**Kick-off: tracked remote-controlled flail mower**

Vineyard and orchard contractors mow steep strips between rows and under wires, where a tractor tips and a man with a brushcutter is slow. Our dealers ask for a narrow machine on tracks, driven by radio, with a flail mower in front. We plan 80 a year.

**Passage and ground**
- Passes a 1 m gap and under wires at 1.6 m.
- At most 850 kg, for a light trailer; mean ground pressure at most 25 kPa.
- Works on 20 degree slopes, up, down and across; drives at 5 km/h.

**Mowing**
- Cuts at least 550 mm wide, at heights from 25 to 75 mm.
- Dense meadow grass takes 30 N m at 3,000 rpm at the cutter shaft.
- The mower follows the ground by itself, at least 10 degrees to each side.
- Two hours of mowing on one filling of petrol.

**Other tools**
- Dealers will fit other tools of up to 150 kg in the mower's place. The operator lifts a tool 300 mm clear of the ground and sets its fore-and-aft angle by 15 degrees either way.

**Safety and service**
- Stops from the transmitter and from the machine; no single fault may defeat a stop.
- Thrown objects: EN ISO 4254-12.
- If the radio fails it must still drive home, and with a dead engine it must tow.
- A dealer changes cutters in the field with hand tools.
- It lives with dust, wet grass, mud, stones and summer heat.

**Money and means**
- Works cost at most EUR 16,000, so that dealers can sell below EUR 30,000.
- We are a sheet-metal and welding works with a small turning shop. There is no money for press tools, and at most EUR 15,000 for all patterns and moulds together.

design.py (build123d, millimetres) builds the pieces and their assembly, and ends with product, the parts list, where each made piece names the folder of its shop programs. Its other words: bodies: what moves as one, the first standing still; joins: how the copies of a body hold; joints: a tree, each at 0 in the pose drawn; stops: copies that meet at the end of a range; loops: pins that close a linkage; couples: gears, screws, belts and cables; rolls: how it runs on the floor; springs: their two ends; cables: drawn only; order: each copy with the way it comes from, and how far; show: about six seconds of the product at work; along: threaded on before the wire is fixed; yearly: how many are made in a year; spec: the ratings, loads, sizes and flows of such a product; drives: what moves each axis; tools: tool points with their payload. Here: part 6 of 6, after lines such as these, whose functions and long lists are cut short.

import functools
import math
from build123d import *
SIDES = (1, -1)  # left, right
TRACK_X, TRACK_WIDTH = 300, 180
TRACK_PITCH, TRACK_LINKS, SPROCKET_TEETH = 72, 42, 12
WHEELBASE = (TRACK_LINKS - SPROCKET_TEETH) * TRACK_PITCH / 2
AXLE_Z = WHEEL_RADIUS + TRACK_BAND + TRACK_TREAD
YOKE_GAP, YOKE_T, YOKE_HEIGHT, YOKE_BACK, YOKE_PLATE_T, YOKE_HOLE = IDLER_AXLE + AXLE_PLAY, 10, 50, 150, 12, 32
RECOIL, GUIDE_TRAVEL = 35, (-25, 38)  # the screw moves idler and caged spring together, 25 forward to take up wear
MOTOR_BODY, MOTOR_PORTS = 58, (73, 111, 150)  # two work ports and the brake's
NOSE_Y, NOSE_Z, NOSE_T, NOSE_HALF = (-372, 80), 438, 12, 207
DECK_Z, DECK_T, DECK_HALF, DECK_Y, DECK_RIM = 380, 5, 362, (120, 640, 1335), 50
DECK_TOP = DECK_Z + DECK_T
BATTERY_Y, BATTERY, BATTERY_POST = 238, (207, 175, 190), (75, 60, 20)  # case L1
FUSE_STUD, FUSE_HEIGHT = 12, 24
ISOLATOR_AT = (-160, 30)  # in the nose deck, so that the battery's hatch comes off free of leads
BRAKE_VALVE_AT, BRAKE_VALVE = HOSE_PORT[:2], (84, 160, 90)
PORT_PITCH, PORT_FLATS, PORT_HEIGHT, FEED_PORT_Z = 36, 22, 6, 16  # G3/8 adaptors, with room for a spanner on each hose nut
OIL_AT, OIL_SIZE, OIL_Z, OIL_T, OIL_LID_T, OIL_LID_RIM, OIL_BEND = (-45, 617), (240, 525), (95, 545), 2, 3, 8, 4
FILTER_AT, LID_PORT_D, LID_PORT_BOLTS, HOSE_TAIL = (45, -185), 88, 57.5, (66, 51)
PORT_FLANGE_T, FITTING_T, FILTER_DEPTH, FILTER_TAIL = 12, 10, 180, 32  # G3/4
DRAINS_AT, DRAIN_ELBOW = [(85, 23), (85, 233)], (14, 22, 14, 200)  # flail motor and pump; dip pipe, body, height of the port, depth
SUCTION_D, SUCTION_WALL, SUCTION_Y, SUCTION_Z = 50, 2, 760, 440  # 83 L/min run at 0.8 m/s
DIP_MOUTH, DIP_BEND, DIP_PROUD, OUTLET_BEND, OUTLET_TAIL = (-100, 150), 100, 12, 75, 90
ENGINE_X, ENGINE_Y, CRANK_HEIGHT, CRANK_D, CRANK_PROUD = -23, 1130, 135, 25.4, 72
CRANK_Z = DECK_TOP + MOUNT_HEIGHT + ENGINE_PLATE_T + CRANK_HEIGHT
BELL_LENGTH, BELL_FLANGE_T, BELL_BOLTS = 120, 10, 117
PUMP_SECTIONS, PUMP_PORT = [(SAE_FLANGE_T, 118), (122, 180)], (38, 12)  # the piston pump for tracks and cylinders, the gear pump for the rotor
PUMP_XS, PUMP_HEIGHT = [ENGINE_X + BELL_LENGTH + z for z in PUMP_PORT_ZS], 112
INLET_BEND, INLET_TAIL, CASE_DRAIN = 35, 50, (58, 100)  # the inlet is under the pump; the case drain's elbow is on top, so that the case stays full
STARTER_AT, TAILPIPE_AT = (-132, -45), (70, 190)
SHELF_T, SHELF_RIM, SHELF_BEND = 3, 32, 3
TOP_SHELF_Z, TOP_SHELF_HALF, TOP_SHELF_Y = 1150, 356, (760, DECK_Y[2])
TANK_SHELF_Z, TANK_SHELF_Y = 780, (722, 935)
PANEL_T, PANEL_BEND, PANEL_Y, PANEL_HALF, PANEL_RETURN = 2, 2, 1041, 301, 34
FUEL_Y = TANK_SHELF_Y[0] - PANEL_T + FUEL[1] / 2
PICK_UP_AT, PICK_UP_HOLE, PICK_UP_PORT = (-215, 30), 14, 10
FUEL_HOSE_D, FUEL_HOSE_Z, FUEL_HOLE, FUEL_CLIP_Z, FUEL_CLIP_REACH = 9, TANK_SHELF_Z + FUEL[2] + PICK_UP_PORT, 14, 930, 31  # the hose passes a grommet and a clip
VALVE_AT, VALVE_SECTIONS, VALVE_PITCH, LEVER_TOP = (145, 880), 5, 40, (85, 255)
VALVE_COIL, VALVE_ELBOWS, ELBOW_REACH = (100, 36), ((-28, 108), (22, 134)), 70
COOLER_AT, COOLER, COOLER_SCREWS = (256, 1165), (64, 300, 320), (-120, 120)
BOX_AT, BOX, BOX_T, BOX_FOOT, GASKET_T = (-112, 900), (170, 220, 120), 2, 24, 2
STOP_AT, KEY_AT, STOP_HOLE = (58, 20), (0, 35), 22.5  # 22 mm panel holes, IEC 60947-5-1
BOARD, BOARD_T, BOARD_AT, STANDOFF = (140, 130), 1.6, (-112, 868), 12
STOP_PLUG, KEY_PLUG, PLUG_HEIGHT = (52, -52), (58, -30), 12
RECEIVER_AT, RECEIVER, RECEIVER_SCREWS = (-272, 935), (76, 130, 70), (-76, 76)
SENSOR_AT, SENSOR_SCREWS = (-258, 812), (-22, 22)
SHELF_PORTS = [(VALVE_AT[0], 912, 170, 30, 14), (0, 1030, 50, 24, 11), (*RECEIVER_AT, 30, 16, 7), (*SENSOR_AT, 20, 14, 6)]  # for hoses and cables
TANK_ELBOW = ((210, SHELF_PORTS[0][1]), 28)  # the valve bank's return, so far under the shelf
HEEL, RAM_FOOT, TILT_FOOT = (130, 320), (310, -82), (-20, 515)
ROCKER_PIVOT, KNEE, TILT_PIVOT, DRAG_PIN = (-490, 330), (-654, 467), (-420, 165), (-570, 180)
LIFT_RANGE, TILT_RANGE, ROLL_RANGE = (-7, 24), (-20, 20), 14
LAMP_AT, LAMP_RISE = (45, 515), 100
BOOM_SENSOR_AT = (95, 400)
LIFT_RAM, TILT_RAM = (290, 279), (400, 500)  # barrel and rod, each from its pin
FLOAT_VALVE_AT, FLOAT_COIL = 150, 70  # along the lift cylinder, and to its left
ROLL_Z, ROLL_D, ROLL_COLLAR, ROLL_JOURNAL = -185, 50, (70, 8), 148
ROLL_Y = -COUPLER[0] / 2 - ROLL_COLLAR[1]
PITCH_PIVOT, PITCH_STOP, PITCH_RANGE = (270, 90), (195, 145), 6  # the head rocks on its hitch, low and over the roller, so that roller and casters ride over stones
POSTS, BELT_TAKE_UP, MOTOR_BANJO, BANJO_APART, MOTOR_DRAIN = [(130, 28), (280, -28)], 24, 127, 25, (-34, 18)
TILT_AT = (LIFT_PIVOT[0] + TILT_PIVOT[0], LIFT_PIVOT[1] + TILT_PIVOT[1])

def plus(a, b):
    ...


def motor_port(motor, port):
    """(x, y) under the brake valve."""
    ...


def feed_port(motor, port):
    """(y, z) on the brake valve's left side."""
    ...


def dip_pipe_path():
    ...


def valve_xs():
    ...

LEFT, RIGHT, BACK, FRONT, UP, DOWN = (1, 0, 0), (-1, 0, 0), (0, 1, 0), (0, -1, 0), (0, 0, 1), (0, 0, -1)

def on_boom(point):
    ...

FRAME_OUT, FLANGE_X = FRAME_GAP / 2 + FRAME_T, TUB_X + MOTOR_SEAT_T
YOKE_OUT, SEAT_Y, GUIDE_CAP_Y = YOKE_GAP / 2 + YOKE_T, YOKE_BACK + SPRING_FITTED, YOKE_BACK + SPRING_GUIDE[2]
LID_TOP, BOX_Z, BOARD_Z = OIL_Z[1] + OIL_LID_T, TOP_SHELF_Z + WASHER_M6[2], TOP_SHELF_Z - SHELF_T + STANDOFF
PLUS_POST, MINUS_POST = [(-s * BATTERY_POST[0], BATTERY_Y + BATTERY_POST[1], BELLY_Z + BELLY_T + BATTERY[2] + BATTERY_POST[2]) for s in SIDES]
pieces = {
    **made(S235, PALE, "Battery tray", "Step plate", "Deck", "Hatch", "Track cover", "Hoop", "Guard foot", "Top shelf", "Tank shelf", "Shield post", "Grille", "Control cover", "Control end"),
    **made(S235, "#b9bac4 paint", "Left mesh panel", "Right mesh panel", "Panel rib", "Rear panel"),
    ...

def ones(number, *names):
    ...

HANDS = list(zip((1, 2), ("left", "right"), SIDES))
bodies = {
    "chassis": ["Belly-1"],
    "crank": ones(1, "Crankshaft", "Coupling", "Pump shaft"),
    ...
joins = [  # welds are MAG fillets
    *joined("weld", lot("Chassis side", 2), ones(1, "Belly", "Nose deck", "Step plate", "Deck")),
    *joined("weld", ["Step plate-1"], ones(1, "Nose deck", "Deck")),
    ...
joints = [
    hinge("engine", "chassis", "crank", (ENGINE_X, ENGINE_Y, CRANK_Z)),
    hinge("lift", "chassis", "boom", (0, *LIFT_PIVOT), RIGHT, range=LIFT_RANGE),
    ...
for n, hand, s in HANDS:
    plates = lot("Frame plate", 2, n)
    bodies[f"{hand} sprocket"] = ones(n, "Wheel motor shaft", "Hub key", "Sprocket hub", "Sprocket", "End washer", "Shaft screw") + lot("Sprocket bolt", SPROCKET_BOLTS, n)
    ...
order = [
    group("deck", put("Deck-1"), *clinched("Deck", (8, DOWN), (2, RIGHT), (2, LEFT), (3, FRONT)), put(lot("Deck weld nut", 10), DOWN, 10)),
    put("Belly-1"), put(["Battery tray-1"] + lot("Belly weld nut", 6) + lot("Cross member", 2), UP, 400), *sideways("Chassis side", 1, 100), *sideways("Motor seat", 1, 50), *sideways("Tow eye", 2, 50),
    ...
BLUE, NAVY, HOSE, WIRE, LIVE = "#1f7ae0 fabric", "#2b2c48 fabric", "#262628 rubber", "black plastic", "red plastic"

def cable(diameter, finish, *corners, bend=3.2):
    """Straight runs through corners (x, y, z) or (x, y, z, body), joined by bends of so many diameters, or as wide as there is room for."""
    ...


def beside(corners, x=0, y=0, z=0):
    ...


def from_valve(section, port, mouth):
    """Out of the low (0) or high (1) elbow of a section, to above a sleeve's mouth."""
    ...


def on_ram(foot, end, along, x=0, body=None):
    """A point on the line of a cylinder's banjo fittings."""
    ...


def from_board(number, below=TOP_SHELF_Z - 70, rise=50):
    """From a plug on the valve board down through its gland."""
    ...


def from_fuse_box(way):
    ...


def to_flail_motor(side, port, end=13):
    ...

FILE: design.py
def to_brake_valve(motor, port):
    y, z = plus((BRAKE_VALVE_AT[1], DECK_TOP), feed_port(motor, port))
    return [(x, y, z) for x in (256 + 20 * motor, BRAKE_VALVE_AT[0] + BRAKE_VALVE[0] / 2 + PORT_HEIGHT)]


def from_brake_valve(port, height):
    return [(*plus(BRAKE_VALVE_AT, port), z) for z in (DECK_TOP - PORT_HEIGHT, height)]


def to_wheel_motor(s, port, height):
    return [(s * (FLANGE_X - MOTOR_PORTS[port]), WHEELBASE, z) for z in (height, AXLE_Z + MOTOR_BODY)]


UNDER_SHELF_Z, PUMP_Z = TOP_SHELF_Z - 70, CRANK_Z - PUMP_PORT[1]
TAIL_Z, DRAIN_Z, COIL_Z = LID_TOP + PORT_FLANGE_T + HOSE_TAIL[1], LID_TOP + DRAIN_ELBOW[2], TOP_SHELF_Z + VALVE_COIL[1]
FILTER, PICK_UP = plus(plus(OIL_AT, FILTER_AT), (0, HOSE_TAIL[0])), (*plus((0, FUEL_Y), PICK_UP_AT), FUEL_HOSE_Z)
MOTOR_RETURN, PUMP_RETURN = [(OIL_AT[0] + x + DRAIN_ELBOW[1] / 2, OIL_AT[1] + y, DRAIN_Z) for x, y in DRAINS_AT]
PUMP_CASE = (ENGINE_X + BELL_LENGTH + CASE_DRAIN[1], ENGINE_Y - DRAIN_ELBOW[1] / 2, CRANK_Z + CASE_DRAIN[0])
FUEL_DROP_Y = TANK_SHELF_Y[1] + PANEL_T + FUEL_CLIP_REACH
STARTER = (-100, ENGINE_Y + STARTER_AT[0] - 33, CRANK_Z + STARTER_AT[1])
CASE_Y, COOLER_LOW = ENGINE_Y - 105, TOP_SHELF_Z - SHELF_T - COOLER[2]
TOOL_SLEEVE = [(42, 688, 1140), (118, 590, 790), (182, 522, 510)]
TRACK_SLEEVE = [(172, 688, 1145), (290, 595, 915), (308, 530, 700), (272, 450, 480)]
DECK_SLEEVE = [(182, 545, 527), (128, 200, 518), (122, -156, 510)]
BOOM_SLEEVE = [(135, 430, 535), (76, 230, 620), (45, 70, 850), (0, -110, 1120, "boom"), (0, -230, 1140, "boom")]
CROSSING = [(120, -290, 515), (100, -500, 660, "boom")]
CONDUIT = [(-285, 735, 1045), (-280, 738, 1172), (-20, 742, 1130)]

# Supply: 12 V from the 45 Ah battery and the engine's 30 A alternator, through the 125 A main fuse and the isolator; 25 mm2 to the starter (120 A), 16 mm2 on to the fuse box.
# Fuse box: control rail 20 A to the valve board (J1; fused there at 15 A, 11 A at most at the alternator's 14.4 V), fan relay 10 A to the cooler's fan, start relay and two ignition relays in series to the engine's loom.
# Key switch (J10): radio feeds the controller, the receiver and both stop channels; start, or the transmitter's start button, cranks the engine while all spools are centred.
#   Hand bridges the receiver's contact in the ignition's channel: the engine runs slowly without the radio, the coils stay dead, the levers drive, and the stop button still stops.
# Valve board: ten high-side outputs of 1.8 A for the coils, five on each harness (J2 front, J3 rear): left track, right track, lift, tilt, rotor; one of 1 A for the work lamp (J4), with 12 V and the serial line for the boom's tilt sensor;
#   one of 1.8 A for the lift cylinder's float valve (J8); 12 V and the serial line for the receiver and, through it, the tilt sensor (J5). Every load returns to earth.
#   Each spool, and lamp and float valve together, have a 4 A fuse and a shunt. The controller holds a coil's current hot or cold, and drops K1 when a current is too high or was not asked for.
# Engine signals (J9, through the fuse box): feed of the ignition and start relays, start and fan outputs, 0 to 5 V to the governor; engine speed and oil temperature come back.
# Stop circuit, two channels: in each, one contact of the stop button (J6) and one of the receiver (J5) lie in series with a relay's coil and that coil's own switch.
#   K1 (16 A) feeds the valves: open, the spools centre, the float valve shuts and the spring brakes close. K2 feeds the ignition: open, the engine and with it all oil stops.
#   K2 works the first ignition relay. The second hangs on the stop button's other contact, ahead of the receiver's; hand feeds that contact too, while K1 stays open with the receiver off.
#   The controller reads both channels before and behind their relays, drops both if one opens, and allows no restart without a reset, or while a contact sticks.
# Oil: tank, tandem pump, valve bank, motors and cylinders, cooler, filter, tank. The gear pump gives the rotor 36 L/min at 200 bar (39 N m of the engine's 53).
#   The load-sensing pump gives only what the spools ask: up to 20 L/min at 175 bar for each track, 160 bar for the cylinders. When the engine's speed sags the controller
#   slows the tracks: beside the rotor's full load there is 35 L/min for a 15 degree climb, and 14 L/min at full pull. About 5.5 kW go to the cooler.
#   The cases of pump and flail motor drain to below the oil level. The controller holds the engine's speed down while the oil is cold.
#   The brake valve lifts the brakes while a track is driven; for towing, its hand pump lifts them and its bypass frees the motors.
#   While it mows the tilt is held, the float valve frees the lift, and the head rolls and pitches on its hitch.
cables = [
    # Sleeves
    cable(78, BLUE, *TOOL_SLEEVE, bend=40),
    cable(72, BLUE, *TRACK_SLEEVE, bend=40),
    cable(70, BLUE, *DECK_SLEEVE, bend=40),
    cable(60, NAVY, DECK_SLEEVE[-1], CROSSING[0], (105, -450, 625, "boom")),
    cable(42, BLUE, *BOOM_SLEEVE, bend=10),
    cable(22, WIRE, *CONDUIT),
    # Suction (bore 50), the pump's case drain (bore 10), load signal (bore 6), pressure (bore 12) and return (bore 19); all keep clear of the muffler
    cable(62, HOSE, *[(PUMP_XS[1], y, SUCTION_Z) for y in (SUCTION_Y + OUTLET_TAIL, ENGINE_Y - INLET_TAIL)]),
    cable(16, HOSE, PUMP_CASE, plus(PUMP_CASE, (0, -100, 0)), (PUMP_CASE[0], *PUMP_RETURN[1:]), PUMP_RETURN, bend=6),
    *[
        cable(d, HOSE, (x, ENGINE_Y + PUMP_PORT[0], PUMP_Z), (x, 1245, PUMP_Z), *[(222 + 23 * k, y, z) for y, z in ((1245, 672), (975, 672), (975, 1053 + 20 * k))], *[(80 + 40 * k, SHELF_PORTS[0][1], z) for z in (1070 + 10 * k, TOP_SHELF_Z)])
        for k, (x, d) in enumerate(zip(PUMP_XS, (13, 20, 20)))
    ],
    cable(28, HOSE, *[(x, y, TOP_SHELF_Z - TANK_ELBOW[1]) for x, y in (plus(TANK_ELBOW[0], (0, 13)), (TANK_ELBOW[0][0], 956), (COOLER_AT[0] - 10, COOLER_AT[1] - COOLER[1] / 2))]),
    cable(28, HOSE, (COOLER_AT[0] - 10, 1060, COOLER_LOW), (COOLER_AT[0] - 10, 1060, 715), (125, 888, 700), (FILTER[0], 770, TAIL_Z), (*FILTER, TAIL_Z)),
    # Tracks: valve bank, brake valve, wheel motors, brakes
    *[
        cable(17, HOSE, *from_valve(3 + k, port, TRACK_SLEEVE[0]), *beside(TRACK_SLEEVE[:3], 20 * k - 10, 10 - 20 * port), *to_brake_valve(k, port), bend=30)
        for k in (0, 1) for port in (0, 1)
    ],
    *[cable(17, HOSE, *from_brake_valve(motor_port(0, port), 305), *to_wheel_motor(1, port, 305)) for port in (0, 1)],
    *[cable(17, HOSE, *from_brake_valve(motor_port(1, 1 - port), 280), *[(x, 920 + 30 * port, 280) for x in (136 + 24 * port, MOTOR_PORTS[port] - FLANGE_X)], *to_wheel_motor(-1, port, 280)) for port in (0, 1)],
    cable(6, HOSE, *from_brake_valve((0, PORT_PITCH), 255), (120, 760, 255), *to_wheel_motor(1, 2, 255)),
    cable(6, HOSE, *beside(to_wheel_motor(1, 2, 245)[::-1], -12), *to_wheel_motor(-1, 2, 245)),
    # Flail motor: pressure, return and case drain
    *[
        cable(20, HOSE, *from_valve(0, port, TOOL_SLEEVE[0]), *beside(TOOL_SLEEVE[:2], -12, -11 * side), *beside([(178, 528, 527)] + DECK_SLEEVE[1:] + CROSSING, -8, 0, 11 * side), *to_flail_motor(side, MOTOR_BANJO), bend=4)
        for port, side in enumerate((-1, 1))
    ],
    cable(10, HOSE, MOTOR_RETURN, (200, *MOTOR_RETURN[1:]), *beside(DECK_SLEEVE[1:] + CROSSING, 12, -8), *to_flail_motor(0, MOTOR_BANJO - 4, MOTOR_DRAIN[0] + MOTOR_DRAIN[1] / 2), bend=6),
    # Tilt cylinder
    *[
        cable(13, HOSE, *from_valve(1, port, TOOL_SLEEVE[0]), *beside(TOOL_SLEEVE[:2], 12, 8 - 16 * port), *beside([(175, 535, 545)] + BOOM_SLEEVE, 8 - 16 * port), *[on_ram(TILT_FOOT, KNEE, *at, "tilt barrel") for at in way], bend=12)
        for port, way in enumerate((((60, 22), (TILT_RAM[0] - 150, 22), (TILT_RAM[0] - 61, 0)), ((49, 0),)))
    ],
    # Lift cylinder
    *[
        cable(13, HOSE, *from_valve(2, port, (130, 680)), *beside([(150, 660, 1130), (240, 570, 880), (130, 420, 790)], -14 * port), *[on_ram(RAM_FOOT, HEEL, along, x, "lift barrel") for x in (75, 11)], bend=12)
        for port, along in enumerate((60, LIFT_RAM[0] - 50))
    ],
    # Fuel
    cable(FUEL_HOSE_D, HOSE, plus(PICK_UP, (0, PICK_UP_HOLE / 2 + 4, 0)), *[(PICK_UP[0], FUEL_DROP_Y, z) for z in (FUEL_HOSE_Z, 850)], (-160, FUEL_DROP_Y, 810), (-160, ENGINE_Y - 130, 810)),
    # Battery, isolator, starter, fuse box
    cable(9, LIVE, plus(PLUS_POST, (0, 0, FUSE_HEIGHT)), (*PLUS_POST[:2], 360), *[(ISOLATOR_AT[0] - 5, ISOLATOR_AT[1], z) for z in (360, NOSE_Z - 40)]),
    cable(9, LIVE, *[(ISOLATOR_AT[0] + 5, ISOLATOR_AT[1], z) for z in (NOSE_Z - 40, 325)], (100, BATTERY_Y, 325), (100, 922, 335), (STARTER[0], 922, 335), (STARTER[0], 922, STARTER[2]), STARTER),
    cable(9, WIRE, MINUS_POST, (*MINUS_POST[:2], 348), (115, 345, 348), (115, 935, 348), (-70, 935, 348), (-70, 935, 450), (-70, CASE_Y, 450)),
    cable(8, LIVE, *from_fuse_box(0), (262, 905, 500), *beside([(STARTER[0], 905, STARTER[2]), STARTER], -15)),
    cable(8, WIRE, *from_fuse_box(1), (275, 940, 500), (-35, 940, 480), (-35, CASE_Y, 480)),  # engine loom
    cable(8, WIRE, *from_board(4), (-20, 1000, 1005), (296, 1000, 990), (296, 960, 740), (276, 800, 500), *from_fuse_box(2)[::-1]),  # supply
    cable(8, WIRE, *from_board(6, 1060), (-20, 950, 1000), (305, 950, 985), (305, 950, 740), (280, 800, 530), *from_fuse_box(3)[::-1]),  # engine signals
    cable(6, WIRE, *from_fuse_box(4), (284, 780, 470), (298, 985, 700), (298, 1002, 870), (155, 1002, 900), (155, COOLER_AT[1], COOLER_LOW + COOLER[2] / 2), (COOLER_AT[0] - COOLER[0] / 2 - 45, COOLER_AT[1], COOLER_LOW + COOLER[2] / 2)),  # fan and oil temperature sensor
    # Valve coils, lamp, float valve, receiver, tilt sensor, stop button and key switch
    cable(8, WIRE, *from_board(0), (-275, 960, 1070), (-275, 770, 1035), *CONDUIT, (30, VALVE_AT[1] - VALVE_COIL[0] - 4, COIL_Z), (VALVE_AT[0] + valve_xs()[-1], VALVE_AT[1] - VALVE_COIL[0] - 4, COIL_Z), bend=9),
    cable(8, WIRE, *from_board(1), (*SHELF_PORTS[1][:2], UNDER_SHELF_Z), (*SHELF_PORTS[1][:2], COIL_Z), (45, VALVE_AT[1] + VALVE_COIL[0] + 4, COIL_Z), (VALVE_AT[0] + valve_xs()[-1], VALVE_AT[1] + VALVE_COIL[0] + 4, COIL_Z)),
    cable(6, "#d5d5d8 plastic", *from_board(2), (-105, 915, UNDER_SHELF_Z), (-10, 860, 1085), (20, 735, 1095), (50, 720, 1200), (60, 640, 1170), (58, 490, 870), (33, 290, 810), (15, 20, 960), (-70, -150, 1120, "boom"), *[(-72, y, on_boom(LAMP_AT)[1] + LAMP_RISE, "boom") for y in (-170, on_boom(LAMP_AT)[0] + 22)], bend=30),
    cable(5, WIRE, *[(-63, y, on_boom(LAMP_AT)[1] + LAMP_RISE - 9, "boom") for y in (on_boom(LAMP_AT)[0] + 22, on_boom(BOOM_SENSOR_AT)[0])], (-63, *plus(on_boom(BOOM_SENSOR_AT), (0, 14)), "boom")),  # boom sensor, from the lamp's plug
    cable(5, WIRE, *from_board(5, 1058), (10, 900, 1062), (110, 745, 1085), (140, 665, 1090), (212, 570, 880), (112, 420, 780), *[on_ram(RAM_FOOT, HEEL, FLOAT_VALVE_AT, x, "lift barrel") for x in (105, FLOAT_COIL)], bend=12),
    cable(6, WIRE, *from_board(3, 1098, 58), (-130, 940, 1098), (RECEIVER_AT[0] + 6, RECEIVER_AT[1], 1098), (RECEIVER_AT[0] + 6, RECEIVER_AT[1], TOP_SHELF_Z)),
    cable(5, WIRE, *[(RECEIVER_AT[0] - 6, RECEIVER_AT[1], z) for z in (TOP_SHELF_Z, 1125)], (*SENSOR_AT, 1125), (*SENSOR_AT, TOP_SHELF_Z)),
    *[
        cable(5, WIRE, *[(*plus(BOX_AT, switch), z) for z in (BOX_Z + BOX[2] - BOX_T - 45, BOARD_Z + rise)], *[(*plus(BOARD_AT, plug), z) for z in (BOARD_Z + rise, BOARD_Z + BOARD_T + PLUG_HEIGHT)])
        for switch, plug, rise in ((STOP_AT, STOP_PLUG, 42), (KEY_AT, KEY_PLUG, 34))
    ],
]

product = {
    "name": "Tracked remote-controlled flail mower",
    "yearly": 80,
    "pieces": pieces,
    "bodies": bodies,
    "joins": joins,
    "joints": joints,
    "loops": [
        {"between": ["lift rod", "boom"], "at": (0, *on_boom(HEEL)), "axis": LEFT},
        {"between": ["link", "coupler"], "at": (0, *on_boom(DRAG_PIN)), "axis": LEFT},
        {"between": ["tilt rod", "rocker"], "at": (0, *on_boom(KNEE)), "axis": LEFT},
    ],
    "couples": [
        {"follows": "rotor", "drive": "flail motor", "between": ["Pulley-1", "Pulley-2"], "belt": "Belt-1"},
        *[{"follows": f"{hand} idler", "drive": f"{hand} track", "between": ones(n, "Idler", "Sprocket"), "belt": f"Track-{n}"} for n, hand, _ in HANDS],
    ],
    "stops": [
        *[{"joint": "head roll", "at": s * ROLL_RANGE, "between": ones(1, "Roll peg", "Headstock back")} for s in SIDES],
        *[{"joint": "head pitch", "at": s * PITCH_RANGE, "between": ones(1, "Pitch bush", "Hitch rib")} for s in SIDES],
        *[{"joint": f"{hand} recoil", "at": end, "between": ones(n, "Guide cap", stop)} for n, hand, _ in HANDS for end, stop in ((0, "Tie bolt"), (RECOIL, "Spring seat"))],
    ],
    "springs": [{"copy": f"Recoil spring-{n}", "from": [f"{hand} yoke", (s * TRACK_X, YOKE_BACK, AXLE_Z)], "to": ["chassis", (s * TRACK_X, SEAT_Y, AXLE_Z)]} for n, hand, s in HANDS],
    "drives": [
        *[{"joint": f"{hand} track", "by": ones(n, "Wheel motor", "Wheel motor shaft"), "rated": 450, "peak": 480, "speed": 576, "brake": True} for n, hand, _ in HANDS],
        # The cylinders are rated at their shortest lever; their brake is the load-holding valve
        {"joint": "lift", "by": ones(1, "Lift cylinder", "Lift rod"), "rated": 4800, "peak": 5050, "speed": 8, "brake": True},
        {"joint": "tilt", "by": ones(1, "Tilt cylinder", "Tilt rod"), "rated": 2000, "peak": 2120, "speed": 15, "brake": True},
        {"joint": "flail motor", "by": ones(1, "Flail motor", "Flail motor shaft"), "rated": 34, "peak": 35, "speed": 18000},
    ],
    "tools": [{"on": "Coupler box-1", "at": (0, *plus(TILT_AT, (ROLL_Y, ROLL_Z))), "payload_kg": 150}],  # the tool in place of the flail head, not on top of it
    "rolls": {"along": FRONT, "wheels": [["rear roller", "Rear roller-1"]] + [[f"{hand} caster", f"Caster tyre-{n}"] for n, hand, _ in HANDS]},
    "cables": cables,
    "order": order,
    "show": [
        {"move": {"lift": 24, "tilt": -15, "head pitch": -PITCH_RANGE}, "seconds": 1.3},
        {"move": {"head roll": 10}, "seconds": 0.6},
        {"move": {"lift": 0, "tilt": 0, "head roll": 0, "head pitch": 0}, "seconds": 1.3},
        {"move": {"roll": 10 * TRACK_PITCH, "left track": 10 * 360 / SPROCKET_TEETH, "right track": 10 * 360 / SPROCKET_TEETH, "flail motor": 2160, "engine": 2592}, "seconds": 3, "steady": True},
    ],
    "spec": {
        "grams": 650000,
        "size": (3090, 850, 1430),
        "volts": 12,
        "work": [{"drive": "flail motor", "by": "motor", "out": "rotor", "travel": 360, "newtons": 30000, "rated": 34000}],
        "loads": [
            {"on": "Coupler box-1", "newtons": 2500, "way": DOWN},
            {"joint": "rotor", "newton_metres": 38},
            *[{"joint": f"{hand} track", "newton_metres": 480} for _, hand, _ in HANDS],
        ],
        "flows": [{"of": "oil", "bar": 0.1, "in": (*plus(OIL_AT, FILTER_AT), DECK_Z - 10), "out": dip_pipe_path()[0], "bore": 40}],  # through the tank
    },
}
